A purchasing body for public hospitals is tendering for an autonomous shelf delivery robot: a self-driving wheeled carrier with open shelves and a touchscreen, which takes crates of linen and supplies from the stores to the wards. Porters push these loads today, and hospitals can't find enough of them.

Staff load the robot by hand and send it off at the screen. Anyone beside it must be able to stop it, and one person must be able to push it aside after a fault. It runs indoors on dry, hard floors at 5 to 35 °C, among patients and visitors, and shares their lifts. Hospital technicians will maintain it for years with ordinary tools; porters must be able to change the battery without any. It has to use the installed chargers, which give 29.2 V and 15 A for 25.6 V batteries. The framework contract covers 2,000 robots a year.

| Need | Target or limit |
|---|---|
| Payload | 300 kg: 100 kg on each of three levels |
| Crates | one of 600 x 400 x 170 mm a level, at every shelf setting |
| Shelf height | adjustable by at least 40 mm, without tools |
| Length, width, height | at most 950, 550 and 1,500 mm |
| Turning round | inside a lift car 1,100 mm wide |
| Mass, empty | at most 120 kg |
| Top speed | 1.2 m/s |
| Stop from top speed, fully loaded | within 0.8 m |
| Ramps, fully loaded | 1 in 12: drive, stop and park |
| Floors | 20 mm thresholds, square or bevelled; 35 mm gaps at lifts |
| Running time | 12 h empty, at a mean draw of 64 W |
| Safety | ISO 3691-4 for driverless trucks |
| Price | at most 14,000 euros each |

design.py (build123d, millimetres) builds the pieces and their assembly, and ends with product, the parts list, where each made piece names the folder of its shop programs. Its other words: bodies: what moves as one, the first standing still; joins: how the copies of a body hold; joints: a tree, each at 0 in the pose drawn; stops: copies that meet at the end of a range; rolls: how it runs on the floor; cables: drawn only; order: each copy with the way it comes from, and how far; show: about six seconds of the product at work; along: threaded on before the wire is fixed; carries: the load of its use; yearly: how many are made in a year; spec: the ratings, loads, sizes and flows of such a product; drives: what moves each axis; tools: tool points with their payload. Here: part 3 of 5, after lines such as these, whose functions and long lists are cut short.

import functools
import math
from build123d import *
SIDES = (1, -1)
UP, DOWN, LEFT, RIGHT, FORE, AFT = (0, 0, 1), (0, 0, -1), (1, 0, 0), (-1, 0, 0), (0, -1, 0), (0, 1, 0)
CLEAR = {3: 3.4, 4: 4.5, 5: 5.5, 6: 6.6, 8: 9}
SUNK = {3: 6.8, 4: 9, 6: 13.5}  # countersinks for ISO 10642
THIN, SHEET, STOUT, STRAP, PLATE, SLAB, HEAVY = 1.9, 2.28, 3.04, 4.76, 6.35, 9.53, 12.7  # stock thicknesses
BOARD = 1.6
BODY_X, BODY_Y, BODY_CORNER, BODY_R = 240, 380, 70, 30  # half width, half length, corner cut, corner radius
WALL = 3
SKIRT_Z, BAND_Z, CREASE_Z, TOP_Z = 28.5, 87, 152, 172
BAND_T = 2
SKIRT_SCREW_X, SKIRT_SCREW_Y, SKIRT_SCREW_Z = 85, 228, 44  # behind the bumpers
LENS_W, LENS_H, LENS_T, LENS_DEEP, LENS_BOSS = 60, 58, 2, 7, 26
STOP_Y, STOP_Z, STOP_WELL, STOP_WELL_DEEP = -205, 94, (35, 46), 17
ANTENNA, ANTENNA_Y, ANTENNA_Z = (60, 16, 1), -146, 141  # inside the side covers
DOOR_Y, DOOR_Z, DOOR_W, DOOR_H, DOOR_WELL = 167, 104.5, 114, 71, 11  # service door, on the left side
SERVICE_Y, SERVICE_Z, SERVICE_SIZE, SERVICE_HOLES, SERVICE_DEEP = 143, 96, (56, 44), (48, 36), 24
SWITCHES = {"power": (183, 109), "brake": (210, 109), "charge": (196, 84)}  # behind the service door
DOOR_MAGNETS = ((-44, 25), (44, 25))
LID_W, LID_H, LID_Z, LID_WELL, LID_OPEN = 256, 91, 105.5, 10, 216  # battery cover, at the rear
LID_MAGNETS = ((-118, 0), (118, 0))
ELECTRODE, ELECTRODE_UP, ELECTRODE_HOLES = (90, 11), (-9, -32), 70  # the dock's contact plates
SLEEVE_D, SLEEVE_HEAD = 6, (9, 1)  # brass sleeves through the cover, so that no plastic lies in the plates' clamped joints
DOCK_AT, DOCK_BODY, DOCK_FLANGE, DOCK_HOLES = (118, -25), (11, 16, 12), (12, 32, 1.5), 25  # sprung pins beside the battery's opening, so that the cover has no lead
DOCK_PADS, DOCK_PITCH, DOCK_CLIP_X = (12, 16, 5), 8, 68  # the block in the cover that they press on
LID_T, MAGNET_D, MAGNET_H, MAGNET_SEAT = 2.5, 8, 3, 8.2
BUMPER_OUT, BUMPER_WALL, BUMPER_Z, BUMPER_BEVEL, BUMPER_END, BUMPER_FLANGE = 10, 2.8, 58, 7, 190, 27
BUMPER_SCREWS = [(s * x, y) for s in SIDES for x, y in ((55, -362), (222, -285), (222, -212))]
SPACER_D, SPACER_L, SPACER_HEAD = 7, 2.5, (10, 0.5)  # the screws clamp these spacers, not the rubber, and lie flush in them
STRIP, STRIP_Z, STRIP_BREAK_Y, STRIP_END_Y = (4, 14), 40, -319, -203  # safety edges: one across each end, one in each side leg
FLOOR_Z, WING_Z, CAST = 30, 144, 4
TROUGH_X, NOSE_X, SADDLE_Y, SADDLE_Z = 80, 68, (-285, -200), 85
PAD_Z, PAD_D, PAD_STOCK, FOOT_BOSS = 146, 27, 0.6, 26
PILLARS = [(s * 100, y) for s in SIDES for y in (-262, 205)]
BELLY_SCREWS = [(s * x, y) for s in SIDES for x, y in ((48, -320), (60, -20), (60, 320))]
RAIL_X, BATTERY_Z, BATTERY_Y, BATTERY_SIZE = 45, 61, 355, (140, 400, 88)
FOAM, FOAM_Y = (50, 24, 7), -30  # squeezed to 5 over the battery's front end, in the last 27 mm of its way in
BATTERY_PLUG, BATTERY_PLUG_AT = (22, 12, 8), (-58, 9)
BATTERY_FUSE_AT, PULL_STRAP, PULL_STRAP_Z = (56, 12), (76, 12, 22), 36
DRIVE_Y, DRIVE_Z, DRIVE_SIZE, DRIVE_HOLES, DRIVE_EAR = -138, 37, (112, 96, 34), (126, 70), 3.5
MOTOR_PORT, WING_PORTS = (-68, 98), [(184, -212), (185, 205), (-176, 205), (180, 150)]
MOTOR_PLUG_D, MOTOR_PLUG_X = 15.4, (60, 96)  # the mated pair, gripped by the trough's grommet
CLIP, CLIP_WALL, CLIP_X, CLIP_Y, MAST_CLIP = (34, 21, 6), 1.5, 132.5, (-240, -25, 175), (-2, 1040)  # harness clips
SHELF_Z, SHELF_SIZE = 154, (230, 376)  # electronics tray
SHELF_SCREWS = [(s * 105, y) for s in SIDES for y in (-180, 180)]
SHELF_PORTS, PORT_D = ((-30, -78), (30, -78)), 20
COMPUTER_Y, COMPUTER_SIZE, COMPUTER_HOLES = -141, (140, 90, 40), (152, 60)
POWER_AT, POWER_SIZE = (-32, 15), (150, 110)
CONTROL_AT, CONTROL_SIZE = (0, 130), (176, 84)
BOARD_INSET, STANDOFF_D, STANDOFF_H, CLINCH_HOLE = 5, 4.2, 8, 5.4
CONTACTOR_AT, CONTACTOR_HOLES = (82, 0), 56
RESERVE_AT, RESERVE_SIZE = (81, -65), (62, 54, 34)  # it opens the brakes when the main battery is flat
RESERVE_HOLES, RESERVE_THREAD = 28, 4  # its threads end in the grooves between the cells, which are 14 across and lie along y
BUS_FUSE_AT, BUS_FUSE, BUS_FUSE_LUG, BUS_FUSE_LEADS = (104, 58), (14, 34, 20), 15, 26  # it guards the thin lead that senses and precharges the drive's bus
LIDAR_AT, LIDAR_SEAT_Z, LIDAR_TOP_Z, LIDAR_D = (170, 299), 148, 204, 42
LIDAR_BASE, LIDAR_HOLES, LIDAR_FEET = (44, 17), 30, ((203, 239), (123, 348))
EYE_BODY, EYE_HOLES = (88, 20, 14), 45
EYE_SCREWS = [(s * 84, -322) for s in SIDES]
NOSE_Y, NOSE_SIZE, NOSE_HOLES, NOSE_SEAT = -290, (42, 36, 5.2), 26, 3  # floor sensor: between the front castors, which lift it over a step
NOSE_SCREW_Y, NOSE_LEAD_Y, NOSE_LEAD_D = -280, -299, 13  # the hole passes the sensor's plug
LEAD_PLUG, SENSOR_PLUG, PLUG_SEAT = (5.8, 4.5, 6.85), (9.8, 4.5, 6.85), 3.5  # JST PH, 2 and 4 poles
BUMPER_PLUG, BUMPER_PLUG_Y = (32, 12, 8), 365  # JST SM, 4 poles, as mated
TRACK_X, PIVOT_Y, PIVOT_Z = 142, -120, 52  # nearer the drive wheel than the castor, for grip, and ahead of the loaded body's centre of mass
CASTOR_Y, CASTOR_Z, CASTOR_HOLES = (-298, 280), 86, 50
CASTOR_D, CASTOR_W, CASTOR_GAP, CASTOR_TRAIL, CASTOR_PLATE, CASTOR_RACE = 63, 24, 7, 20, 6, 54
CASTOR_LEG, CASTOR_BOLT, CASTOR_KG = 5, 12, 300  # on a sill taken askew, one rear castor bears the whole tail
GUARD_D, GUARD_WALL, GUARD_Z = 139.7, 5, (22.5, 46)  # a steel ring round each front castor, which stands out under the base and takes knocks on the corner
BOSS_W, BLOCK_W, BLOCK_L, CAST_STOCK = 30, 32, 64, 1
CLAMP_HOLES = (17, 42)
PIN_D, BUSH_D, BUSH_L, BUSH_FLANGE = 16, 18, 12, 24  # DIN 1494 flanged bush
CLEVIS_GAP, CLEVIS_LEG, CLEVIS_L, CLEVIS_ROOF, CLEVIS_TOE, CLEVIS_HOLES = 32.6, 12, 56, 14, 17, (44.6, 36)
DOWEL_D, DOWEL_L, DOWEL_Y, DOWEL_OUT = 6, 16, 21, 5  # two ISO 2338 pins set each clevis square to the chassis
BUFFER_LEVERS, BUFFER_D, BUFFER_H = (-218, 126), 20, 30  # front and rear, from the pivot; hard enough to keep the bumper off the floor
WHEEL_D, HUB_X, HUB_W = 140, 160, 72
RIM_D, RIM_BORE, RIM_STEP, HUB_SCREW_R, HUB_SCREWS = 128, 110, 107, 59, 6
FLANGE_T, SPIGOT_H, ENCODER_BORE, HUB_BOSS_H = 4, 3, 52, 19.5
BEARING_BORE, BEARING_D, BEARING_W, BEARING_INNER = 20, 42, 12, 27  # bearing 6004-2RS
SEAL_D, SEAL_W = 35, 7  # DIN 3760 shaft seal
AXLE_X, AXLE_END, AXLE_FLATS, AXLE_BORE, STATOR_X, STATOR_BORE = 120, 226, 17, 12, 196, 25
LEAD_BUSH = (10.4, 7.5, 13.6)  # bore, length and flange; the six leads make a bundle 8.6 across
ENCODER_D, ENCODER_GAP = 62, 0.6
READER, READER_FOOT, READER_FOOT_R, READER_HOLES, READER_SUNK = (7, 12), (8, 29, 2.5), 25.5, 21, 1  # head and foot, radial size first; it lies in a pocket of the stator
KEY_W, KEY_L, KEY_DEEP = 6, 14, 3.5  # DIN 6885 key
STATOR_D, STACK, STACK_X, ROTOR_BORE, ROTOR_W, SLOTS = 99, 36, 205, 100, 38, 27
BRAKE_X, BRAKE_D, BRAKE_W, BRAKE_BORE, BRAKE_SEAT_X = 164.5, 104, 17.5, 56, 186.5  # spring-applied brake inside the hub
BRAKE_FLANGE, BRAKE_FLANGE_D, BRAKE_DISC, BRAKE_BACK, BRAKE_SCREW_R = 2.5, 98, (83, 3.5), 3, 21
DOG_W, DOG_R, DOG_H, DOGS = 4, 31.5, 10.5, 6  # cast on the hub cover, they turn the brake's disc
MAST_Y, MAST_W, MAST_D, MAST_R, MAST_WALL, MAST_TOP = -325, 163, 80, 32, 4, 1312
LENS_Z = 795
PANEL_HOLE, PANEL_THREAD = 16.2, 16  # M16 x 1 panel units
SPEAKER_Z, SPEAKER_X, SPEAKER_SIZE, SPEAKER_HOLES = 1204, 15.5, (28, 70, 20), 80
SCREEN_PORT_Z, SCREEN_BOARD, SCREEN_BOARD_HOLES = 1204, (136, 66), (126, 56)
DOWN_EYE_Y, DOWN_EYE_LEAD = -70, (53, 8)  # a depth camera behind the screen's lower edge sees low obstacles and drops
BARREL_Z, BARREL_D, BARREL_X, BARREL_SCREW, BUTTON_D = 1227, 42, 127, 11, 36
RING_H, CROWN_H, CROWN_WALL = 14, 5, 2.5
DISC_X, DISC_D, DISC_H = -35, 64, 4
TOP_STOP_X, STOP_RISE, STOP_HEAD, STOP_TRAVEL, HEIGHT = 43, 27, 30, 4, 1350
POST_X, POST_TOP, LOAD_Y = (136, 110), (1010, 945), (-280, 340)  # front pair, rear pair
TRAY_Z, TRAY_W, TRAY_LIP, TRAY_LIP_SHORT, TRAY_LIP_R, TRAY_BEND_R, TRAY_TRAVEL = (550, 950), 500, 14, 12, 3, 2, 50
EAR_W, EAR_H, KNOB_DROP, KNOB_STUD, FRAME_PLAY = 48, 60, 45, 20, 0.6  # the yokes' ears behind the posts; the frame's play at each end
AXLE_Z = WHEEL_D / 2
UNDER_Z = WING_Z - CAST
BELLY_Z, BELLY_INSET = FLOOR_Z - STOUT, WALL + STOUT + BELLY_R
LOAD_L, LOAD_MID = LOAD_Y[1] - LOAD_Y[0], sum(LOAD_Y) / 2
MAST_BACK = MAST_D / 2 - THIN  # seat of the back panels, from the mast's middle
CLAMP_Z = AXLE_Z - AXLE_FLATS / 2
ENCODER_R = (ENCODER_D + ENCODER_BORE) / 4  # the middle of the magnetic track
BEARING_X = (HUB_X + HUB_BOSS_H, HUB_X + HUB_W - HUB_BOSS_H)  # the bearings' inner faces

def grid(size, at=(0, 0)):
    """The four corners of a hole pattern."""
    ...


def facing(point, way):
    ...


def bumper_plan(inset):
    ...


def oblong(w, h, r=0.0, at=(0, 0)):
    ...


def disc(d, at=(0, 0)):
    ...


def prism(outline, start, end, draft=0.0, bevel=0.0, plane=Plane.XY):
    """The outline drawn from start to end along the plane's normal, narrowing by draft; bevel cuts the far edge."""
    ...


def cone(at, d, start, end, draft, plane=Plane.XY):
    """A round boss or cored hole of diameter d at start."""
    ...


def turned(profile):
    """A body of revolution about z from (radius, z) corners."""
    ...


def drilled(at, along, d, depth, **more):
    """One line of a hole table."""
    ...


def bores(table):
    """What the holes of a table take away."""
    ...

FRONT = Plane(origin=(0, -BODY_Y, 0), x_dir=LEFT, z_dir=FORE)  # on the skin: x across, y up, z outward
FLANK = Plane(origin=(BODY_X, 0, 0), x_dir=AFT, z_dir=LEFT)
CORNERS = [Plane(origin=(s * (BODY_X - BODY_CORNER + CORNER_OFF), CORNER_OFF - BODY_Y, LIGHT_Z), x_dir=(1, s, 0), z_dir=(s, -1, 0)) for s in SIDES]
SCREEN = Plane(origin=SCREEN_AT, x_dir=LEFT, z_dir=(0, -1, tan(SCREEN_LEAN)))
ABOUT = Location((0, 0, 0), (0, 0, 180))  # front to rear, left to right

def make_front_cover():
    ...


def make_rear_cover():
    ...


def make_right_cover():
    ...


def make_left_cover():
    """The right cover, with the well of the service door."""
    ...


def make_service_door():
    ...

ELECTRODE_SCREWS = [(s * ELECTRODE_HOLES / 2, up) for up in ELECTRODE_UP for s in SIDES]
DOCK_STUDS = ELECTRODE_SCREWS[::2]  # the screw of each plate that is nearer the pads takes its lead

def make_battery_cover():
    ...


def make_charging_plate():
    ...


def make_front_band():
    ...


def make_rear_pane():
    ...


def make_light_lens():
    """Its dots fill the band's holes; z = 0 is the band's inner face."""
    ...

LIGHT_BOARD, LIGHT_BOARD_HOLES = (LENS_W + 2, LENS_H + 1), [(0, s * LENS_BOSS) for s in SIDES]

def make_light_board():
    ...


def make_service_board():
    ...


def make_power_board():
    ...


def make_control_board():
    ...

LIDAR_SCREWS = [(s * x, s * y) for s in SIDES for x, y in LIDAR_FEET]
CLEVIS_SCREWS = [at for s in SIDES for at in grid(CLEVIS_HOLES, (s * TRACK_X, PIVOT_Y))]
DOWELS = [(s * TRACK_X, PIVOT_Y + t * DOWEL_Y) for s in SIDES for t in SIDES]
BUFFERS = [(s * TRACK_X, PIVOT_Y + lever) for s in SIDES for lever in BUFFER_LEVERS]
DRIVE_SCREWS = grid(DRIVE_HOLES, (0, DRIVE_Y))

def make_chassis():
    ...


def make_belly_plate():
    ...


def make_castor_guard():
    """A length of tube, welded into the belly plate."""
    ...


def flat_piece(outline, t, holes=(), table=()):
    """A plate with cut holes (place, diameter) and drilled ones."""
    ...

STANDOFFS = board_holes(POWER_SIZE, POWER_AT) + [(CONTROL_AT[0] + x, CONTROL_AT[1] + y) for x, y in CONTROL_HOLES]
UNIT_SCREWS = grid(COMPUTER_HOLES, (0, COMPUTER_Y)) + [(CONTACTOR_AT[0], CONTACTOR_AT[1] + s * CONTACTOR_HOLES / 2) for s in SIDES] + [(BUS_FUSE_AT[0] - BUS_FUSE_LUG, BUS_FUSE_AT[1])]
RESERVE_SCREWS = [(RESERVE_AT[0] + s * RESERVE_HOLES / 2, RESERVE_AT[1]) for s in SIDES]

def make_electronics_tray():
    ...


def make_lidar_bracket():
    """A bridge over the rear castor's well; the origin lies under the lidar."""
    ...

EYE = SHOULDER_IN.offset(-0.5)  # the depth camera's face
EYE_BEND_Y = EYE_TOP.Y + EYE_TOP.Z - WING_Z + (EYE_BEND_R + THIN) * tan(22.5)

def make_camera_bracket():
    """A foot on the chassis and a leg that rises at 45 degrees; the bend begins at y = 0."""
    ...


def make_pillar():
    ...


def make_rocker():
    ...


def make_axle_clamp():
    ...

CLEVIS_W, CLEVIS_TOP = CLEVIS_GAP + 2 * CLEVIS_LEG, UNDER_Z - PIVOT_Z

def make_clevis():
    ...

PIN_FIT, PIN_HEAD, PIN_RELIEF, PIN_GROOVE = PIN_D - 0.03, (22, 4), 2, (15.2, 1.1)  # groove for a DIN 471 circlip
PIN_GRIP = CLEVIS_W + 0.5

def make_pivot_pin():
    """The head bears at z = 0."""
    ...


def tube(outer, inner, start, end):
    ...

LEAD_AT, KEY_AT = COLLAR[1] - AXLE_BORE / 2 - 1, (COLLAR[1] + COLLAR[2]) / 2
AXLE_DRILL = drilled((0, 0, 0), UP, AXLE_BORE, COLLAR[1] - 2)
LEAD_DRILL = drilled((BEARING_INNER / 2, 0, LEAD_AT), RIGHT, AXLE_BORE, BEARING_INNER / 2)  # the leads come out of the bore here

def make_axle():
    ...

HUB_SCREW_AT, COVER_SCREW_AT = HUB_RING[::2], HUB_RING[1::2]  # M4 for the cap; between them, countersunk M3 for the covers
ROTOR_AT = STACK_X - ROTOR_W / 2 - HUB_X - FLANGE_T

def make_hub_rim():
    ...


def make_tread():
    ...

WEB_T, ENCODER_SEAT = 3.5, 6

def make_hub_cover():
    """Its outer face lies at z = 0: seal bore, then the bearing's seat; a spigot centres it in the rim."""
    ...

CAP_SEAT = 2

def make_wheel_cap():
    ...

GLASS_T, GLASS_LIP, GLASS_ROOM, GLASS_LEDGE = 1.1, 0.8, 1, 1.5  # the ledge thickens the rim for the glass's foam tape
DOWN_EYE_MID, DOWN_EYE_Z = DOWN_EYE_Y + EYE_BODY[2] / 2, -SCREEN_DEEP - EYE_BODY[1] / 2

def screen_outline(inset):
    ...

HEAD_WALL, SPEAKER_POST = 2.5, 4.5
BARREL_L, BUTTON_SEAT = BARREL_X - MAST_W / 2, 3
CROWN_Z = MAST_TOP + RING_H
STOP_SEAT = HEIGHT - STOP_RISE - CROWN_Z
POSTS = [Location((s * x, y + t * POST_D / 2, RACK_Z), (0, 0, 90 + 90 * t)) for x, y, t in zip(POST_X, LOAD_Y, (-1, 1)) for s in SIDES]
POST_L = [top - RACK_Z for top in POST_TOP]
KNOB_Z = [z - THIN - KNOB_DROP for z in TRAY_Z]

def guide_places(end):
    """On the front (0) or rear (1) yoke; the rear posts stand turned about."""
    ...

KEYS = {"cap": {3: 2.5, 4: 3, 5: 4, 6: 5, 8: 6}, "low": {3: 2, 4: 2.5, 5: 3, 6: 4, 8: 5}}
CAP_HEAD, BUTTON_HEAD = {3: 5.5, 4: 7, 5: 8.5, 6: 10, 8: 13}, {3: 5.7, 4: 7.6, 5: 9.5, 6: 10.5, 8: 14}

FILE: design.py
@functools.cache
def screw(name):
    """A screw by its standard's name; it bears at z = 0 and its shank points to -z."""
    standard, size = name.split()
    d, length = map(float, size.lstrip("M").split("x"))
    r, tip = d / 2, [(0, -length), (0.39 * d, -length), (d / 2, 0.11 * d - length)]
    if standard == "TAPPING":
        return turned([(0, -length), (0.3, -length), (r, 0.8 * d - length), (r, 0), (0.95 * d, 0), (0.95 * d, 0.48 * d), (0.62 * d, 0.83 * d), (0, 0.83 * d)]) - Pos(0, 0, 0.7 * d) * (Box(d, 0.6, 0.6 * d) + Box(0.6, d, 0.6 * d))
    if standard == "ISO4762":
        head, top, key = [(r, 0), (CAP_HEAD[d] / 2, 0), (CAP_HEAD[d] / 2, 0.9 * d), (0.45 * CAP_HEAD[d], d)], d, KEYS["cap"][d]
    elif standard == "ISO7380":
        rim = BUTTON_HEAD[d] / 2
        head, top, key = [(r, 0), (rim, 0), (rim, 0.08 * d), (0.9 * rim, 0.22 * d), (0.68 * rim, 0.43 * d), (0.42 * rim, 0.55 * d)], 0.55 * d, KEYS["low"][d]
    elif standard == "ISO10642":
        head, top, key = [(r, -0.62 * d), (1.12 * d, 0)], 0, KEYS["low"][d]
    else:
        head, top, key = [(r, 0)], 0, d / 2
    with BuildPart() as part:
        add(turned([*tip, *head, (0, top)]))
        with BuildSketch(Plane.XY.offset(top)):
            RegularPolygon(key / 2, 6, major_radius=False)
        extrude(amount=-0.4 * d, mode=Mode.SUBTRACT)
    return part.part


def hexagon_nut(d, flats, height):
    with BuildPart() as nut:
        with BuildSketch():
            RegularPolygon(flats / 2, 6, major_radius=False)
            Circle(d / 2, mode=Mode.SUBTRACT)
        extrude(amount=height)
    return nut.part


PLATE_NUT_H, LUG_T, LUG_L, LUG_BARREL = 2.4, 0.8, 12, 4.2
LEAD_UP = SLEEVE_HEAD[1] + LUG_BARREL / 2 + 0.1  # a dock lead's height over the battery cover's inner face


def make_plate_nut():
    return hexagon_nut(3, 5.5, PLATE_NUT_H)


def make_ring_terminal():
    """Its barrel points along x."""
    with BuildPart() as lug:
        add([tube(6.6, 3.2, 0, LUG_T), prism(oblong(6, 3, at=(5, 0)), 0, LUG_T)])
        add(tube(LUG_BARREL, 3, LUG_L / 2, LUG_L).moved(facing((0, 0, LUG_BARREL / 2 + 0.1), LEFT)))
    return lug.part


def make_plate_sleeve():
    return flanged_sleeve(SLEEVE_D, 3.2, LID_T, SLEEVE_HEAD)


def make_dowel():
    r = DOWEL_D / 2
    return turned([(0, 0), (r - 0.3, 0), (r, 1), (r, DOWEL_L - 1), (r - 0.3, DOWEL_L), (0, DOWEL_L)])


def make_tray_nut():
    return hexagon_nut(5, 8, 4.7) + tube(7.4, 5, 4.7, 6.2)


def make_panel_nut():
    return hexagon_nut(PANEL_THREAD, 19, 3)


def make_tray_stud():
    return prism(disc(5), 0, 20)


def make_standoff():
    return tube(STANDOFF_D, 3, 0, STANDOFF_H)


def make_clinch_nut():
    return turned([(2, -0.9), (CLINCH_HOLE / 2, -0.9), (CLINCH_HOLE / 2, 0), (3.95, 0), (3.95, 2), (2, 2)])


def make_magnet():
    return prism(disc(MAGNET_D), 0, MAGNET_H)


def make_bearing_inner():
    return tube(BEARING_INNER, BEARING_BORE, 0, BEARING_W)


def make_bearing_outer():
    return turned([(BEARING_INNER / 2 + 0.1, 0.3), (17.5, 0.3), (17.5, 0), (BEARING_D / 2, 0), (BEARING_D / 2, BEARING_W), (17.5, BEARING_W), (17.5, BEARING_W - 0.3), (BEARING_INNER / 2 + 0.1, BEARING_W - 0.3)])


def make_shaft_seal():
    r, out = BEARING_BORE / 2, SEAL_D / 2
    return turned([(r + 1.5, 0), (out, 0), (out, SEAL_W), (out - 1.5, SEAL_W), (out - 1.5, 1.8), (r + 3, 1.8), (r + 3, SEAL_W - 0.5), (r + 1, SEAL_W - 0.5), (r, SEAL_W - 2), (r + 1.5, 2)])


def make_bush():
    return turned([(PIN_D / 2, 0), (BUSH_FLANGE / 2, 0), (BUSH_FLANGE / 2, 1), (BUSH_D / 2, 1), (BUSH_D / 2, BUSH_L), (PIN_D / 2, BUSH_L)])


def make_circlip():
    with BuildPart() as clip:
        with BuildSketch():
            with Locations((0, 0.4)):
                Circle(PIN_GROOVE[0] / 2 + 1.8)
            with Locations((2.6, -9.4), (-2.6, -9.4)):
                Circle(1.9)
                Circle(0.85, mode=Mode.SUBTRACT)
            Circle(PIN_GROOVE[0] / 2, mode=Mode.SUBTRACT)
            Rectangle(1.2, 15, align=(Align.CENTER, Align.MAX), mode=Mode.SUBTRACT)
        extrude(amount=1)
    return clip.part


def make_key():
    with BuildPart() as key:
        with BuildSketch(Plane.YZ):
            SlotOverall(KEY_L, KEY_W, rotation=90)
        extrude(amount=KEY_W)
    return key.part


def make_buffer():
    """It hangs from z = 0, by the tapped hole in its steel plate."""
    with BuildPart() as buffer:
        add(prism(disc(BUFFER_D), 0, -BUFFER_H))
        add(prism(disc(6), 0, -9), mode=Mode.SUBTRACT)
    return buffer.part


def make_grommet(panel):
    """The panel's near face lies at z = 0; the tapered lip snaps through it."""
    r = PORT_D / 2
    return turned([(7.5, -2), (r + 2.5, -2), (r + 2.5, 0), (r, 0), (r, panel), (r + 1, panel), (r - 0.5, panel + 2), (7.5, panel + 2)])


def flanged_sleeve(d, bore, length, head):
    """Its flange bears at z = 0, and the sleeve points to -z."""
    return turned([(bore / 2, -length), (d / 2, -length), (d / 2, 0), (head[0] / 2, 0), (head[0] / 2, head[1]), (bore / 2, head[1])])


def make_lead_bush():
    return flanged_sleeve(AXLE_BORE - 0.05, *LEAD_BUSH[:2], (LEAD_BUSH[2], 1))


def make_bumper_spacer():
    with BuildPart() as spacer:
        add(flanged_sleeve(SPACER_D, 3.2, SPACER_L, SPACER_HEAD))
        add(bores([drilled((0, 0, SPACER_HEAD[1]), DOWN, 3.2, SPACER_L, countersink=SUNK[3])]), mode=Mode.SUBTRACT)
    return spacer.part


def make_lead_clip():
    """A saddle on a self-adhesive foot; the lead runs along x."""
    with BuildPart() as clip:
        extrude(oblong(12, 10, 1.5), amount=1.7)
        with BuildSketch(Plane.YZ):
            add(oblong(6, 5.5, 1.5, (0, 3.25)))
            add(disc(3, (0, LEAD_UP)), mode=Mode.SUBTRACT)
        extrude(amount=2.5, both=True)
    return clip.part


def make_harness_clip():
    """A loop on a self-adhesive foot; the harness runs along y."""
    w, h, band = CLIP
    with BuildPart() as clip:
        extrude(oblong(w, 16, 2), amount=2)
        with BuildSketch(Plane.XZ):
            add(oblong(w, h - 0.5, 3, (0, (h + 0.5) / 2)))
            add(oblong(w - 2 * CLIP_WALL, h - 2 - CLIP_WALL, 1.5, (0, (h + 2 - CLIP_WALL) / 2)), mode=Mode.SUBTRACT)
        extrude(amount=band / 2, both=True)
    return clip.part


def make_battery_pad():
    return prism(oblong(*FOAM[:2]), 0, FOAM[2], bevel=3)

def make_thumb_screw():
    return turned([(0, -10), (2.5, -10), (2.5, 0), (5, 0), (5, 7.5), (10, 7.5), (10, 11.5), (0, 11.5)])


def make_star_knob():
    with BuildPart() as knob:
        add(turned([(0, -KNOB_STUD), (3.2, -KNOB_STUD), (4, 0.8 - KNOB_STUD), (4, 0), (9, 0), (9, 11), (20, 14), (20, 23), (18, 25), (0, 25)]))
        with BuildSketch(Plane.XY.offset(10)):
            with PolarLocations(23, 7):
                Circle(6)
        extrude(amount=16, mode=Mode.SUBTRACT)
    return knob.part


# ---------------------------------------------------------------- bought units
def make_castor_plate():
    """z = 0 is the face that is screwed on; the swivel's upper race lies under the plate."""
    with BuildPart() as plate:
        add(flat_piece(oblong(68, 68, 9), CASTOR_PLATE, [(at, CLEAR[8]) for at in grid((CASTOR_HOLES, CASTOR_HOLES))]).moved(Location((0, 0, -CASTOR_PLATE))))
        add(prism(disc(CASTOR_RACE), -CASTOR_PLATE, -12))
    return plate.part


CASTOR_AXLE = CASTOR_D / 2 - CASTOR_Z
FORK_IN = CASTOR_W + CASTOR_GAP / 2 + 1


def make_castor_fork():
    with BuildPart() as fork:
        add(prism(disc(CASTOR_RACE), -12, -17))
        add(prism(oblong(2 * (FORK_IN + CASTOR_LEG), 46, 3, (0, 3)), -17, -21))
        with BuildSketch(Plane.YZ.offset(FORK_IN), Plane.YZ.offset(-FORK_IN - CASTOR_LEG)) as legs:
            Polygon((-17, -20), (-17, -32), (CASTOR_TRAIL - 10, CASTOR_AXLE - 12), (CASTOR_TRAIL + 12, CASTOR_AXLE - 12), (CASTOR_TRAIL + 12, CASTOR_AXLE + 8), (23, -20), align=None)
            fillet(legs.vertices().group_by(Axis.Y)[0], 7)
        extrude(amount=CASTOR_LEG)
        axle = Plane.YZ.shift_origin((0, CASTOR_TRAIL, CASTOR_AXLE))
        outside = FORK_IN + CASTOR_LEG
        add(prism(disc(CASTOR_BOLT), -outside, outside, plane=axle))
        add([prism(disc(17), s * outside, s * (outside + 3), plane=axle) for s in SIDES])
    return fork.part


def make_castor_wheels():
    """The pair on its sleeve, about z."""
    r, near, far = CASTOR_D / 2, CASTOR_GAP / 2, CASTOR_GAP / 2 + CASTOR_W
    half = [(9, near), (r - 3, near), (r, near + 3), (r, far - 3), (r - 3, far), (r - 8, far), (r - 9, far - 2), (9, far - 2), (9, FORK_IN - 0.1), (CASTOR_BOLT / 2 + 0.05, FORK_IN - 0.1)]
    return turned(half + [(a, -b) for a, b in half[::-1]])


STATOR_MID, BRAKE_SEAT = STACK_X - STATOR_X, BRAKE_SEAT_X - STATOR_X  # from the stator's shoulder
BRAKE_SCREWS = [tuple(Vector(-BRAKE_SCREW_R, 0).rotate(Axis.Z, 120 * k))[:2] for k in range(3)]
STATOR_WEB, STATOR_RING, WEB_HOLE_R = (4, 10), 66, 25
READER_Z, READER_SCREWS = STATOR_WEB[1] - READER_SUNK, [(READER_FOOT_R, s * READER_HOLES / 2) for s in SIDES]


def reader_outline(play=0.0):
    """The encoder's head, square to the track and over its middle, and the foot that holds it."""
    with BuildSketch() as outline:
        add(oblong(READER[0] + play, READER[1] + play, 1, (ENCODER_R, 0)))
        add(oblong(READER_FOOT[0] + play, READER_FOOT[1] + play, 3, (READER_FOOT_R, 0)))
    return outline.sketch


def make_stator():
    """Wound laminations on a carrier with a pierced web, with three posts for the brake and a pocket for the encoder's reader; z = 0 bears on the axle's collar."""
    low, high = STATOR_MID - STACK / 2, STATOR_MID + STACK / 2
    with BuildPart() as stator:
        with BuildSketch(Plane.XY.offset(low)):
            Circle(STATOR_D / 2)
            Circle(STATOR_RING / 2, mode=Mode.SUBTRACT)
            with PolarLocations(STATOR_D / 2, SLOTS):
                Rectangle(4, 2.5, mode=Mode.SUBTRACT)
        extrude(amount=STACK)
        add([tube(STATOR_D - 6, 72, low - 4, high + 4), tube(68, 30, *STATOR_WEB), tube(36, STATOR_BORE, 0, 16)])
        add([prism(disc(9, at), BRAKE_SEAT, STATOR_WEB[1]) for at in BRAKE_SCREWS])
        add([prism(disc(4, at), BRAKE_SEAT, BRAKE_SEAT + 10) for at in BRAKE_SCREWS], mode=Mode.SUBTRACT)
        with PolarLocations(WEB_HOLE_R, 3):
            Cylinder(5.5, 3 * STATOR_WEB[1], mode=Mode.SUBTRACT)
        add([prism(reader_outline(0.1), READER_Z, STATOR_WEB[1] + 1), *[prism(disc(3, at), *STATOR_WEB) for at in READER_SCREWS]], mode=Mode.SUBTRACT)
        add(prism(oblong(8, KEY_W + 0.03, at=(STATOR_BORE / 2 - 1.2, 0)), 0, 16), mode=Mode.SUBTRACT)
    return stator.part


def make_rotor():
    """A steel ring with thirty magnets."""
    with BuildPart() as rotor:
        with BuildSketch():
            Circle(RIM_BORE / 2 - 0.03)
            Circle(ROTOR_BORE / 2, mode=Mode.SUBTRACT)
            with PolarLocations(ROTOR_BORE / 2, 30):
                Rectangle(4, 1.2, mode=Mode.SUBTRACT)
        extrude(amount=ROTOR_W)
    return rotor.part


BRAKE_L = BRAKE_SEAT_X - BRAKE_X


def make_brake():
    """From z = 0: friction flange, room for the disc, armature and coil, and a back that centres on the axle's collar."""
    inner, disc_top = 2 * DOG_R + 4, BRAKE_FLANGE + BRAKE_DISC[1]
    with BuildPart() as brake:
        add([tube(BRAKE_FLANGE_D, inner, 0, BRAKE_FLANGE), tube(BRAKE_D, inner, disc_top, disc_top + 3), tube(BRAKE_D, BRAKE_BORE, disc_top + 3, BRAKE_W)])
        with BuildSketch(Plane.XY.offset(BRAKE_FLANGE)):
            with PolarLocations((BRAKE_FLANGE_D + BRAKE_DISC[0]) / 4, 3):
                Circle(3)
        extrude(amount=BRAKE_DISC[1])
        add([tube(STATOR_RING, BRAKE_BORE, BRAKE_W, BRAKE_L), tube(STATOR_RING, BEARING_INNER + 0.1, BRAKE_L - BRAKE_BACK, BRAKE_L)])
        holes = [disc(CLEAR[4], at) for at in BRAKE_SCREWS] + [oblong(26, LEAD_BUSH[2] + 1.4, 2, (BEARING_INNER / 2, 0))]  # the notch clears the leads and their bush
        add([prism(hole, BRAKE_L - BRAKE_BACK, BRAKE_L) for hole in holes], mode=Mode.SUBTRACT)
    return brake.part


def make_brake_disc():
    """Lined on both faces; its slots slide on the hub cover's dogs."""
    with BuildPart() as lining:
        with BuildSketch(Plane.XY.offset(BRAKE_FLANGE)):
            Circle(BRAKE_DISC[0] / 2)
            Circle(BRAKE_BORE / 2 - 0.5, mode=Mode.SUBTRACT)
            with PolarLocations(DOG_R + 0.3, DOGS):
                Rectangle(10, DOG_W, align=(Align.MAX, Align.CENTER), mode=Mode.SUBTRACT)
        extrude(amount=BRAKE_DISC[1])
    return lining.part


def make_encoder_ring():
    return tube(ENCODER_D, ENCODER_BORE, 0, ENCODER_SEAT)


def make_encoder_reader():
    """It stands on its pocket's floor at z = 0; its lead leaves downward, through the stator's web."""
    with BuildPart() as reader:
        add(flat_piece(reader_outline(), READER_FOOT[2], [(at, CLEAR[3]) for at in READER_SCREWS]))
        add(prism(oblong(*READER, 1, (ENCODER_R, 0)), 0, BEARING_X[1] - STATOR_X - READER_Z - ENCODER_GAP))
    return reader.part


def plug_socket(size, at, mouth, inward):
    """The hollow that takes a plug."""
    return prism(oblong(*size[:2], at=at), mouth, mouth + inward * PLUG_SEAT)


def make_lead_plug():
    """z = 0 lies in its socket's mouth."""
    return prism(oblong(*LEAD_PLUG[:2]), -PLUG_SEAT, LEAD_PLUG[2] - PLUG_SEAT, bevel=0.5)


def make_sensor_plug():
    return prism(oblong(*SENSOR_PLUG[:2]), -PLUG_SEAT, SENSOR_PLUG[2] - PLUG_SEAT, bevel=0.5)


def make_bumper_plug():
    return prism(oblong(*BUMPER_PLUG[:2], 1), 0, BUMPER_PLUG[2], bevel=1)


def make_dock_pins():
    """Its flange bears at z = 0; the pins are drawn as the cover presses them in."""
    with BuildPart() as block:
        add(flat_piece(oblong(*DOCK_FLANGE[:2], 2), DOCK_FLANGE[2], [((0, s * DOCK_HOLES / 2), 2.4) for s in SIDES]))
        add(prism(oblong(*DOCK_BODY[:2], 1), 0, -DOCK_BODY[2]))
        add([prism(disc(3.5, (0, s * DOCK_PITCH / 2)), 0, LID_WELL - LID_T - DOCK_PADS[2], bevel=0.5) for s in SIDES])
    return block.part


def make_dock_pads():
    return prism(oblong(*DOCK_PADS[:2], 1), 0, DOCK_PADS[2])


def make_bus_fuse():
    """A holder for a mini blade fuse, with a lug to screw it down by."""
    with BuildPart() as holder:
        add(flat_piece(oblong(BUS_FUSE_LUG + 6, 12, 3, (-BUS_FUSE_LUG / 2 - 3, 0)), DRIVE_EAR, [((-BUS_FUSE_LUG, 0), CLEAR[4])]))
        add([prism(oblong(*BUS_FUSE[:2], 3), 0, BUS_FUSE[2]), prism(oblong(9, 17, 2), 0, BUS_FUSE[2] + 6, bevel=1)])
    return holder.part


def make_motor_plug():
    """Plug and socket as mated; the plug's grip is at the far end."""
    r, length = MOTOR_PLUG_D / 2, MOTOR_PLUG_X[1] - MOTOR_PLUG_X[0]
    return turned([(0, 0), (r - 1.5, 0), (r, 4), (r, 23), (r + 1.3, 23), (r + 1.3, length - 4), (r - 1.5, length), (0, length)])


def make_antenna():
    return prism(oblong(*ANTENNA[:2], 2), 0, ANTENNA[2])


def make_battery():
    """A ribbed case with end caps; its rear end lies at y = 0, its underside at z = 0."""
    w, length, h = BATTERY_SIZE
    with BuildPart() as battery:
        with BuildSketch(Plane.XZ.offset(14)):
            add(oblong(w - 1, h, 5, (0, h / 2)))
            with Locations((0, h / 2)):
                with GridLocations(w, 14, 2, 5):
                    Rectangle(4, 4, mode=Mode.SUBTRACT)
        extrude(amount=length - 28)
        add([prism(oblong(w, h, 5, (0, h / 2)), y, y + 14, plane=Plane.XZ) for y in (0, length - 14)])
        add(prism(oblong(*BATTERY_PLUG[:2], 3, BATTERY_FUSE_AT), 0, -BATTERY_PLUG[2], plane=Plane.XZ))  # the cap of its fuse, reached through the cover
        with BuildSketch(Plane.XY.offset(PULL_STRAP_Z)):  # a loop of webbing to draw it out by
            RectangleRounded(PULL_STRAP[0], 2 * PULL_STRAP[1], 9)
            RectangleRounded(PULL_STRAP[0] - 3, 2 * PULL_STRAP[1] - 3, 7.5, mode=Mode.SUBTRACT)
        extrude(amount=PULL_STRAP[2] / 2, both=True)
        add(prism(oblong(*BATTERY_PLUG[:2], 3, BATTERY_PLUG_AT), 0, -BATTERY_PLUG[2], plane=Plane.XZ))  # power plug, reached through the cover
    return battery.part


def finned_unit(size, ears, ear_t, fins):
    """A closed box on a flange with four holes, with cooling fins on top."""
    w, d, h = size
    with BuildPart() as unit:
        add(flat_piece(oblong(ears[0] + 12, d, 3), ear_t, [(at, CLEAR[4]) for at in grid(ears)]))
        add(prism(oblong(w, d, 3), ear_t, h))
        with BuildSketch(Plane.XY.offset(h)):
            with GridLocations(w / (fins + 1), 0, fins, 1):
                Rectangle(w / (fins + 1) - 2.5, d + 2)
        extrude(amount=-7, mode=Mode.SUBTRACT)
    return unit.part


def make_servo_drive():
    return finned_unit(DRIVE_SIZE, DRIVE_HOLES, DRIVE_EAR, 9)


def make_computer():
    return finned_unit(COMPUTER_SIZE, COMPUTER_HOLES, DRIVE_EAR, 13)


def make_contactor():
    with BuildPart() as contactor:
        add(flat_piece(oblong(36, CONTACTOR_HOLES + 12, 6), DRIVE_EAR, [((0, s * CONTACTOR_HOLES / 2), CLEAR[4]) for s in SIDES]))
        add(prism(oblong(40, 42, 5), 0, 30))
        add([prism(disc(9, (s * 10, 0)), 30, 35) for s in SIDES])
    return contactor.part


def make_reserve_battery():
    """Eight small cells in a case, which is screwed down from below."""
    with BuildPart() as battery:
        add(prism(oblong(*RESERVE_SIZE[:2], 3), 0, RESERVE_SIZE[2], bevel=1))
        add([prism(disc(3, (s * RESERVE_HOLES / 2, 0)), 0, RESERVE_THREAD) for s in SIDES], mode=Mode.SUBTRACT)
    return battery.part


LIDAR_Z = LIDAR_SEAT_Z + STOUT


def make_lidar():
    top = LIDAR_TOP_Z - LIDAR_Z
    with BuildPart() as lidar:
        add(prism(oblong(LIDAR_BASE[0], LIDAR_BASE[0], 6), 0, LIDAR_BASE[1]))
        r = LIDAR_D / 2
        add(turned([(0, 5), (r, 5), (r, top - 13), (r - 2, top - 12), (r - 2.3, top - 1.5), (r - 3.8, top), (0, top)]))
        add([prism(disc(3, at), 0, 8) for at in grid((LIDAR_HOLES, LIDAR_HOLES))], mode=Mode.SUBTRACT)
    return lidar.part


def make_depth_camera():
    """Its face lies at z = 0: two imagers, a projector and a colour camera"""
    w, h, d = EYE_BODY
    with BuildPart() as camera:
        add(prism(oblong(w, h, 6), 0, -d))
        add([cone((x, 0), lens, 0, -1.5, 35) for x, lens in ((-31, 10), (31, 10), (2, 9), (13, 6))], mode=Mode.SUBTRACT)
        add([prism(disc(3, (s * EYE_HOLES / 2, -d / 2)), -h / 2, 6 - h / 2, plane=Plane.XZ) for s in SIDES], mode=Mode.SUBTRACT)
    return camera.part


def make_floor_sensor():
    with BuildPart() as sensor:
        add(prism(oblong(*NOSE_SIZE[:2], 4), 0, -NOSE_SIZE[2], 8, 3))
        add([prism(disc(d, (s * NOSE_HOLES / 2, NOSE_SCREW_Y - NOSE_Y)), z, -NOSE_SIZE[2]) for s in SIDES for d, z in ((CLEAR[3], 0), (6.2, -NOSE_SEAT))], mode=Mode.SUBTRACT)
        add(cone((0, 0), 14, -NOSE_SIZE[2], 1.5 - NOSE_SIZE[2], 40), mode=Mode.SUBTRACT)
        add(plug_socket(SENSOR_PLUG, (0, NOSE_LEAD_Y - NOSE_Y), 0, -1), mode=Mode.SUBTRACT)
    return sensor.part


PANEL_DEEP, STOP_DEEP, BUTTON_DEEP, PANEL_BACK = 21, 28, 22, 5.5  # depths of the panel units, the stop and shortcut buttons and the display


def panel_unit(front, deep=PANEL_DEEP):
    """A unit for a 16 mm hole: the panel's front lies at z = 0."""
    return turned([(0, -deep), (7, -deep), (7, -12), (PANEL_THREAD / 2, -12), (PANEL_THREAD / 2, 0), *front])


def make_camera():
    return panel_unit([(9.5, 0), (9.5, 0.8), (8.8, 1.4), (6.5, 1.4), (4.5, -0.8), (2.5, 0), (0, 0.4)])


def make_push_switch():
    return panel_unit([(9, 0), (9, 1.5), (6.5, 2), (6.5, 1.2), (6, 1.2), (6, 2.5), (0, 2.5)])


def make_brake_switch():
    return panel_unit([(9, 0), (9, 1.5), (6.5, 2), (6.5, 1.2), (6, 1.2), (6, 3.5), (5, 4.5), (0, 4.5)])


def make_charge_socket():
    return panel_unit([(9.5, 0), (9.5, 2), (7.5, 2), (7.5, 6), (6.3, 6), (6.3, -4), (0, -4)])


SCREEN_SOCKET_DEEP, SCREEN_PLUG_L = 16, 32


def make_screen_socket():
    return panel_unit([(9.5, 0), (9.5, 2), (PANEL_THREAD / 2, 2), (PANEL_THREAD / 2, 12), (0, 12)], SCREEN_SOCKET_DEEP)


def make_screen_plug():
    """As screwed onto its socket."""
    return turned([(PANEL_THREAD / 2, 3), (10, 3), (10, 16), (8.5, 17), (7.5, SCREEN_PLUG_L), (0, SCREEN_PLUG_L), (0, 12), (PANEL_THREAD / 2, 12)])


def make_stop_body():
    return panel_unit([(10, 0), (10, 5), (6.6, 5), (6.6, -3), (0, -3)], STOP_DEEP)


def make_stop_head():
    r = STOP_HEAD / 2
    with BuildPart() as head:
        add(turned([(0, 1), (6.5, 1), (6.5, 5 + STOP_TRAVEL), (r, 5 + STOP_TRAVEL), (r, STOP_RISE), (0, STOP_RISE)]))
        fillet(head.edges().group_by(Axis.Z)[-1], 5)
    return head.part


def make_shortcut_button():
    r = BUTTON_D / 2
    with BuildPart() as button:
        add(turned([(0, -BUTTON_DEEP), (11, -BUTTON_DEEP), (11, -BUTTON_SEAT), (r - 0.2, -BUTTON_SEAT), (r - 0.2, 0), (r + 1.5, 0), (r + 1.5, 2.5), (r - 0.5, 3), (r - 0.5, 7), (0, 7)]))
        fillet(button.edges().group_by(Axis.Z)[-1], 3)
        add(plug_socket(LEAD_PLUG, (0, 0), -BUTTON_DEEP, 1), mode=Mode.SUBTRACT)
    return button.part


def make_display():
    """Cover glass with the panel bonded behind it."""
    with BuildPart() as display:
        add(prism(screen_outline(GLASS_LIP + GLASS_ROOM), 0, -GLASS_T))
        add(prism(oblong(229, 149, 1), -GLASS_T, -PANEL_BACK))
    return display.part


def make_screen_computer():
    with BuildPart() as computer:
        add(flat_piece(oblong(*SCREEN_BOARD, 3), BOARD, [(at, 2.6) for at in grid(SCREEN_BOARD_HOLES)]))
        add(prism(oblong(70, 44, 2, (0, -6)), 0, -7))
    return computer.part


def make_speaker():
    """Its flange bears at z = 0, and it sounds toward +z."""
    w, length, deep = SPEAKER_SIZE
    with BuildPart() as speaker:
        add(flat_piece(oblong(w - 6, SPEAKER_HOLES + 8, 5), 2, [((0, s * SPEAKER_HOLES / 2), 3.2) for s in SIDES]).moved(Location((0, 0, -2))))
        add([prism(oblong(w, length, 6), 3, -6), prism(oblong(w - 6, 40, 6), -6, 3 - deep)])
        add([prism(oblong(w - 4, length - 4, 11), 3, 0, 55), plug_socket(LEAD_PLUG, (0, 0), 3 - deep, 1)], mode=Mode.SUBTRACT)
    return speaker.part


def safety_edge(box):
    """What lies in the box of a strip along the inside of the bumper's wall."""
    with BuildPart() as strip:
        with BuildSketch(Plane.XY.offset(STRIP_Z)):
            add(bumper_plan(BUMPER_WALL - BUMPER_OUT))
            add(bumper_plan(BUMPER_WALL - BUMPER_OUT + STRIP[0]), mode=Mode.SUBTRACT)
            add(box, mode=Mode.INTERSECT)
        extrude(amount=STRIP[1] / 2, both=True)
    return strip.part


def make_switch_strip():
    """Across the end and along both cut corners."""
    return safety_edge(oblong(3 * BODY_X, 100, at=(0, STRIP_BREAK_Y - 51)))


def make_side_strip():
    """From the corner to the end of the bumper's side leg."""
    return safety_edge(oblong(100, STRIP_END_Y - STRIP_BREAK_Y - 1, at=(BODY_X, (STRIP_END_Y + STRIP_BREAK_Y + 1) / 2)))


# ---------------------------------------------------------------- places
PIVOTS = [Location((s * TRACK_X, PIVOT_Y, PIVOT_Z)) for s in SIDES]
CASTORS = [(s * TRACK_X, y) for y in CASTOR_Y for s in SIDES]
BOTH = (Location(), ABOUT)
LIGHTS = [turn * corner.offset(-BAND_T).location for turn in BOTH for corner in CORNERS]
BACK = Plane(origin=(0, MAST_Y + MAST_BACK, 0), x_dir=RIGHT, z_dir=AFT)  # on the mast's lips: y up
LID = ABOUT * FRONT.location * Location((0, LID_Z))
DOOR = FLANK.location * Location((DOOR_Y, DOOR_Z))
STOPS = [*[turn * FLANK.location * Location((STOP_Y, STOP_Z, -STOP_WELL_DEEP)) for turn in BOTH], Location((TOP_STOP_X, MAST_Y, CROWN_Z + STOP_SEAT))]
CAMERAS = [facing((0, MAST_Y - MAST_D / 2, LENS_Z), FORE), Location((DISC_X, MAST_Y, CROWN_Z + CROWN_H + 1))]
SWITCH_PLACES = {name: FLANK.location * Location((*at, -DOOR_WELL)) for name, at in SWITCHES.items()}
SERVICE = FLANK.location * Location((SERVICE_Y, SERVICE_Z, -SERVICE_DEEP - BOARD))
BARRELS = [Plane(origin=(s * MAST_W / 2, MAST_Y, BARREL_Z), x_dir=(0, s, 0), z_dir=(s, 0, 0)).location for s in SIDES]
LIDARS = [turn * Location((*LIDAR_AT, LIDAR_SEAT_Z)) for turn in BOTH]
TRAY_TOP, BOARD_Z = SHELF_Z + SHEET, SHELF_Z + STANDOFF_H
POST_TOPS = [place * Location((0, 0, POST_L[k // 2])) for k, place in enumerate(POSTS)]
KNOBS = [[Plane(origin=(s * x, y - t * (PLATE + FRAME_PLAY), z), x_dir=(t, 0, 0), z_dir=(0, -t, 0)).location for x, y, t in zip(POST_X, LOAD_Y, (-1, 1)) for s in SIDES] for z in KNOB_Z]
UPSIDE_DOWN = Location((0, 0, 0), (180, 0, 0))
GUIDE_SCREWS = [facing((x, LOAD_Y[end] + t * (PLATE + FRAME_PLAY), z - THIN + drop), (0, t, 0)) for z in TRAY_Z for end, t in enumerate(SIDES) for x, drop in guide_places(end)]
DOWN_EYE = SCREEN.location * Plane(origin=(0, DOWN_EYE_Y, DOWN_EYE_Z), x_dir=LEFT, z_dir=FORE).location
SCREEN_SOCKET = facing((0, MAST_Y - MAST_D / 2 - WALL, SCREEN_PORT_Z), AFT)
LEAD_PLUGS = [*[p * Location((0, 0, BARREL_L - BUTTON_DEEP)) * UPSIDE_DOWN for p in BARRELS],  # in the backs of shortcut buttons and speakers
              *[BACK.location * Location((s * SPEAKER_X, SPEAKER_Z, SPEAKER_POST + 2 - SPEAKER_SIZE[2])) * UPSIDE_DOWN for s in SIDES]]
SIDE_STRIPS = [turn * flip for turn in BOTH for flip in (Location(), Location((0, 0, 2 * STRIP_Z), (0, 180, 0)))]
ANTENNAS = [Plane(origin=(s * (BODY_X - WALL), ANTENNA_Y, ANTENNA_Z), x_dir=AFT, z_dir=(-s, 0, 0)).location for s in SIDES]
CLIPS = [*[Location((s * CLIP_X, y, WING_Z)) for s in SIDES for y in CLIP_Y], Plane(origin=(MAST_CLIP[0], MAST_Y - MAST_D / 2 + MAST_WALL, MAST_CLIP[1]), x_dir=LEFT, z_dir=AFT).location]


def hub(side, x):
    """On a drive wheel's axis at x, with z outward and y up."""
    return Plane(origin=(side * x, 0, AXLE_Z), x_dir=(0, side, 0), z_dir=(side, 0, 0)).location


def hub_ends(side):
    """The outer faces of a hub's inner and outer cover, with z into the hub."""
    return hub(side, HUB_X), hub(side, HUB_X + HUB_W) * UPSIDE_DOWN


def above(points, z):
    return [Location((*at, z)) for at in points]


def below(points, z):
    return [facing((*at, z), DOWN) for at in points]


def on(place, points, z=0.0):
    return [place * Location((*at, z)) for at in points]


def under(place, points, z=0.0):
    return [place * Location((*at, z)) * UPSIDE_DOWN for at in points]

# Machine screws go in with a dry thread-locking patch; the thumb screws and star knobs have none.
FASTENERS = {
    "Castor screw": "ISO7380 M8x16", "Hub cover screw": "ISO10642 M3x10", "Clamp screw": "ISO7380 M8x25", "Clevis screw": "ISO4762 M6x16", "Buffer screw": "ISO7380 M6x12",
    "Brake screw": "ISO7380 M4x10", "Wheel cap screw": "ISO7380 M4x16", "Pillar screw": "ISO4762 M8x20", "Deck screw": "ISO4762 M8x20", "Drive screw": "ISO4762 M4x10",
    "Belly screw": "ISO7380 M5x10", "Sensor screw": "ISO7380 M3x6", "Tray screw": "ISO7380 M4x8", "Unit screw": "ISO7380 M4x8", "Board screw": "ISO7380 M3x6",
    "Lidar screw": "ISO10642 M3x8", "Bracket screw": "ISO7380 M4x10", "Camera screw": "ISO7380 M3x6", "Camera bracket screw": "ISO7380 M4x6", "Light screw": "TAPPING 2.2x6.5",
    "Service screw": "TAPPING 2.9x9.5", "Skirt screw": "ISO10642 M3x6", "Bumper screw": "ISO10642 M3x6", "Top screw": "ISO7380 M4x12", "Foot screw": "ISO4762 M8x30",
    "Foot cover screw": "ISO7380 M4x8", "Mast screw": "ISO10642 M6x40", "Back screw": "ISO7380 M4x8", "Handle plate screw": "ISO7380 M4x10", "Block screw": "ISO7380 M5x12",
    "Handle set screw": "ISO4026 M8x12", "Screen screw": "ISO7380 M4x16", "Screen board screw": "TAPPING 2.2x6.5", "Barrel screw": "ISO4762 M4x8", "Speaker screw": "TAPPING 2.9x9.5",
    "Head screw": "ISO7380 M4x8", "Ring screw": "TAPPING 2.9x9.5", "Crown screw": "ISO10642 M6x30", "Hatch screw": "ISO10642 M4x8", "Rack screw": "ISO10642 M6x25",
    "Post screw": "ISO10642 M6x25", "Post cap screw": "ISO7380 M6x12", "Plate screw": "ISO10642 M3x12", "Pin set screw": "ISO4026 M5x8",
    "Guide screw": "ISO7380 M6x16", "Head camera screw": "ISO7380 M3x8", "Reader screw": "ISO7380 M3x6", "Dock screw": "TAPPING 2.2x6.5",
    "Reserve screw": "ISO7380 M3x6",
}


def screws(name, places):
    return [place * screw(FASTENERS[name]) for place in places]


def each(piece, places):
    return [place * piece for place in places]


if __name__ == "__main__":
    skirt = [(turn * plane.location, x) for plane, x in ((FRONT, SKIRT_SCREW_X), (FLANK, SKIRT_SCREW_Y)) for turn in BOTH]
    lid_magnets = [*on(LID, LID_MAGNETS, -LID_WELL), *on(DOOR, DOOR_MAGNETS, -DOOR_WELL)]
    hub_covers = [end for s in SIDES for end in hub_ends(s)]
    nut_seats = [*zip(STOPS, (WALL, WALL, CROWN_WALL)), *zip(CAMERAS, (MAST_WALL, CROWN_WALL)), *[(place, WALL) for place in SWITCH_PLACES.values()], (SCREEN_SOCKET, PLATE)]
    tray_under = [Location((0, LOAD_MID, z - THIN)) for z in TRAY_Z]
    bumper_seats = [turn * place for turn in BOTH for place in below(BUMPER_SCREWS, BELLY_Z - SPACER_L)]
    lying = Plane.XZ.location
    assembly = Compound(children=[
        Location() * make_chassis(),  # Chassis-1
        *each(make_pillar(), above(PILLARS, PAD_Z)),  # Pillar
        *screws("Pillar screw", below(PILLARS, UNDER_Z)),  # Pillar screw
        *each(make_buffer(), above(BUFFERS, UNDER_Z)),  # Buffer
        *screws("Buffer screw", above(BUFFERS, WING_Z)),  # Buffer screw
        *each(make_grommet(CAST), [facing((s * (TROUGH_X - CAST - 1), *MOTOR_PORT), (s, 0, 0)) for s in SIDES] + below(WING_PORTS, WING_Z)),  # Chassis grommet
        *each(make_motor_plug(), [facing((s * MOTOR_PLUG_X[0], *MOTOR_PORT), (s, 0, 0)) for s in SIDES]),  # Motor plug
        *each(make_harness_clip(), CLIPS),  # Harness clip
        *each(make_clevis(), PIVOTS),  # Clevis
        *screws("Clevis screw", above(CLEVIS_SCREWS, WING_Z)),  # Clevis screw
        *each(make_pivot_pin(), [p * facing((s * CLEVIS_W / 2, 0, 0), (-s, 0, 0)) for s, p in zip(SIDES, PIVOTS)]),  # Pivot pin
        *each(make_circlip(), [p * facing((s * (CLEVIS_W / 2 - PIN_GRIP), 0, 0), (-s, 0, 0)) for s, p in zip(SIDES, PIVOTS)]),  # Circlip
        *screws("Pin set screw", [p * facing((CLEVIS_HOLES[0] / 2, 0, -PIN_FIT / 2 - 8), DOWN) for p in PIVOTS]),  # Pin set screw
        *each(make_dowel(), above(DOWELS, UNDER_Z + DOWEL_OUT - DOWEL_L)),  # Dowel
        *each(make_rocker(), PIVOTS),  # Rocker
        *each(make_bush(), [p * facing((t * (BOSS_W / 2 + 1), 0, 0), (-t, 0, 0)) for p in PIVOTS for t in SIDES]),  # Bush
        *each(make_axle_clamp(), above([(s * TRACK_X, 0) for s in SIDES], CLAMP_Z - HEAVY)),  # Axle clamp
        *screws("Clamp screw", below([at for s in SIDES for at in grid(CLAMP_HOLES, (s * TRACK_X, 0))], CLAMP_Z - HEAVY)),  # Clamp screw
        *each(make_castor_plate(), above(CASTORS, CASTOR_Z)),  # Castor plate
        *each(make_castor_fork(), above(CASTORS, CASTOR_Z)),  # Castor fork
        *each(make_castor_wheels(), [facing((x, y + CASTOR_TRAIL, CASTOR_D / 2), LEFT) for x, y in CASTORS]),  # Castor wheels
        *screws("Castor screw", below([at for castor in CASTORS for at in grid((CASTOR_HOLES, CASTOR_HOLES), castor)], CASTOR_Z - CASTOR_PLATE)),  # Castor screw
        *each(make_axle(), [hub(s, AXLE_X) for s in SIDES]),  # Axle
        *each(make_key(), [hub(s, AXLE_X + KEY_AT) * Location((STATOR_BORE / 2 - KEY_DEEP, 0)) for s in SIDES]),  # Key
        *each(make_lead_bush(), [hub(s, AXLE_X) * facing(hole["at"], -Vector(hole["along"])) for s in SIDES for hole in (LEAD_DRILL, AXLE_DRILL)]),  # Lead bush
        *each(make_stator(), [hub(s, STATOR_X) for s in SIDES]),  # Stator
        *each(make_encoder_reader(), [hub(s, STATOR_X + READER_Z) for s in SIDES]),  # Encoder reader
        *screws("Reader screw", [place for s in SIDES for place in on(hub(s, STATOR_X + READER_Z), READER_SCREWS, READER_FOOT[2])]),  # Reader screw
        *each(make_bearing_inner(), [end * Location((0, 0, HUB_BOSS_H - BEARING_W)) for end in hub_covers]),  # Bearing inner ring
        *each(make_bearing_outer(), [end * Location((0, 0, HUB_BOSS_H - BEARING_W)) for end in hub_covers]),  # Bearing outer ring
        *each(make_hub_cover(), hub_covers),  # Hub cover
        *each(make_shaft_seal(), [hub(s, HUB_X) for s in SIDES]),  # Shaft seal
        *each(make_encoder_ring(), [hub(s, BEARING_X[1]) for s in SIDES]),  # Encoder ring
        *each(make_hub_rim(), [hub(s, HUB_X + FLANGE_T) for s in SIDES]),  # Hub rim
        *each(make_tread(), [hub(s, HUB_X + FLANGE_T) for s in SIDES]),  # Tread
        *each(make_rotor(), [hub(s, HUB_X + FLANGE_T + ROTOR_AT) for s in SIDES]),  # Rotor
        *each(make_brake(), [hub(s, BRAKE_X) for s in SIDES]),  # Brake
        *each(make_brake_disc(), [hub(s, BRAKE_X) for s in SIDES]),  # Brake disc
        *screws("Brake screw", [place for s in SIDES for place in under(hub(s, BRAKE_SEAT_X - BRAKE_BACK), BRAKE_SCREWS)]),  # Brake screw
        *screws("Hub cover screw", [place for end in hub_covers for place in under(end, COVER_SCREW_AT)]),  # Hub cover screw
        *each(make_wheel_cap(), [hub(s, HUB_X + HUB_W) for s in SIDES]),  # Wheel cap
        *screws("Wheel cap screw", [place for s in SIDES for place in on(hub(s, HUB_X + HUB_W), HUB_SCREW_AT, CAP_SEAT)]),  # Wheel cap screw
        Location((0, DRIVE_Y, DRIVE_Z)) * make_servo_drive(),  # Servo drive-1
        *screws("Drive screw", above(DRIVE_SCREWS, DRIVE_Z + DRIVE_EAR)),  # Drive screw
        Location((0, 0, BELLY_Z)) * make_belly_plate(),  # Belly plate-1
        *each(make_castor_guard(), above(CASTORS[:2], GUARD_Z[0])),  # Castor guard
        *screws("Belly screw", below(BELLY_SCREWS, BELLY_Z)),  # Belly screw
        Location((0, NOSE_Y, BELLY_Z)) * make_floor_sensor(),  # Floor sensor-1
        Location((0, NOSE_LEAD_Y, BELLY_Z)) * make_sensor_plug(),  # Sensor plug-1
        *screws("Sensor screw", below([(s * NOSE_HOLES / 2, NOSE_SCREW_Y) for s in SIDES], BELLY_Z - NOSE_SEAT)),  # Sensor screw
        Location((0, 0, SHELF_Z)) * make_electronics_tray(),  # Electronics tray-1
        *screws("Tray screw", above(SHELF_SCREWS, TRAY_TOP)),  # Tray screw
        *each(make_grommet(SHEET), below(SHELF_PORTS, TRAY_TOP)),  # Tray grommet
        facing((0, FOAM_Y, SHELF_Z), DOWN) * make_battery_pad(),  # Battery pad-1
        *each(make_standoff(), above(STANDOFFS, SHELF_Z)),  # Standoff
        *each(make_clinch_nut(), below(UNIT_SCREWS, SHELF_Z)),  # Clinch nut
        Location((*POWER_AT, BOARD_Z)) * make_power_board(),  # Power board-1
        Location((*CONTROL_AT, BOARD_Z)) * make_control_board(),  # Control board-1
        *screws("Board screw", above(STANDOFFS, BOARD_Z + BOARD)),  # Board screw
        Location((0, COMPUTER_Y, TRAY_TOP)) * make_computer(),  # Computer-1
        Location((*CONTACTOR_AT, TRAY_TOP)) * make_contactor(),  # Contactor-1
        Location((*BUS_FUSE_AT, TRAY_TOP)) * make_bus_fuse(),  # Bus fuse-1
        Location((*RESERVE_AT, TRAY_TOP)) * make_reserve_battery(),  # Reserve battery-1
        *screws("Reserve screw", below(RESERVE_SCREWS, SHELF_Z)),  # Reserve screw
        *screws("Unit screw", above(UNIT_SCREWS, TRAY_TOP + DRIVE_EAR)),  # Unit screw
        *each(make_lidar_bracket(), LIDARS),  # Lidar bracket
        *each(make_lidar(), [p * Location((0, 0, STOUT)) for p in LIDARS]),  # Lidar
        *screws("Lidar screw", [place for p in LIDARS for place in under(p, grid((LIDAR_HOLES, LIDAR_HOLES)))]),  # Lidar screw
        *screws("Bracket screw", above(LIDAR_SCREWS, LIDAR_Z)),  # Bracket screw
        Location((0, EYE_BEND_Y, WING_Z)) * make_camera_bracket(),  # Camera bracket-1
        *each(make_depth_camera(), [EYE.location, DOWN_EYE]),  # Depth camera
        *screws("Camera screw", [EYE.location * facing((s * EYE_HOLES / 2, EYE_BODY[1] / 2 + THIN, -EYE_BODY[2] / 2), AFT) for s in SIDES]),  # Camera screw
        *screws("Camera bracket screw", above(EYE_SCREWS, WING_Z + THIN)),  # Camera bracket screw
        Location() * make_front_cover(),  # Front cover-1
        ABOUT * make_rear_cover(),  # Rear cover-1
        Location() * make_left_cover(),  # Left cover-1
        ABOUT * make_right_cover(),  # Right cover-1
        *screws("Skirt screw", [place for side, x in skirt for place in on(side, [(s * x, SKIRT_SCREW_Z) for s in SIDES])]),  # Skirt screw
        *each(make_antenna(), ANTENNAS),  # Antenna
        Location() * make_front_band(),  # Front band-1
        *each(make_rear_pane(), [ABOUT, ABOUT * Location((0, 0, BAND_Z + CREASE_Z), (0, 180, 0))]),  # Rear pane
        *each(make_light_lens(), LIGHTS),  # Light lens
        *each(make_light_board(), [p * Location((0, 0, -LENS_DEEP - BOARD)) for p in LIGHTS]),  # Light board
        *screws("Light screw", [place for p in LIGHTS for place in under(p, LIGHT_BOARD_HOLES, -LENS_DEEP - BOARD)]),  # Light screw
        *each(make_stop_body(), STOPS),  # Stop button
        *each(make_stop_head(), STOPS),  # Stop button head
        SWITCH_PLACES["power"] * make_push_switch(),  # Push switch-1
        SWITCH_PLACES["brake"] * make_brake_switch(),  # Brake switch-1
        SWITCH_PLACES["charge"] * make_charge_socket(),  # Charge socket-1
        *each(make_panel_nut(), [p * Location((0, 0, -wall - 3)) for p, wall in nut_seats]),  # Panel nut
        SERVICE * make_service_board(),  # Service board-1
        *screws("Service screw", under(SERVICE, grid(SERVICE_HOLES))),  # Service screw
        DOOR * make_service_door(),  # Service door-1
        LID * make_battery_cover(),  # Battery cover-1
        *each(make_magnet(), lid_magnets),  # Door magnet
        *each(make_magnet(), [p * UPSIDE_DOWN for p in lid_magnets]),  # Well magnet
        *each(make_charging_plate(), on(LID, [(0, up) for up in ELECTRODE_UP])),  # Charging plate
        *screws("Plate screw", on(LID, ELECTRODE_SCREWS, STOUT)),  # Plate screw
        *each(make_plate_sleeve(), under(LID, ELECTRODE_SCREWS, -LID_T)),  # Plate sleeve
        *each(make_ring_terminal(), under(LID, DOCK_STUDS, -LID_T - SLEEVE_HEAD[1])),  # Ring terminal
        *each(make_plate_nut(), [place for at in ELECTRODE_SCREWS for place in under(LID, [at], -LID_T - SLEEVE_HEAD[1] - LUG_T * (at in DOCK_STUDS))]),  # Plate nut
        *each(make_lead_clip(), under(LID, [(DOCK_CLIP_X, up) for up in ELECTRODE_UP], -LID_T)),  # Lead clip
        LID * Location((*DOCK_AT, -LID_T)) * UPSIDE_DOWN * make_dock_pads(),  # Dock pads-1
        LID * Location((*DOCK_AT, -LID_WELL)) * make_dock_pins(),  # Dock pins-1
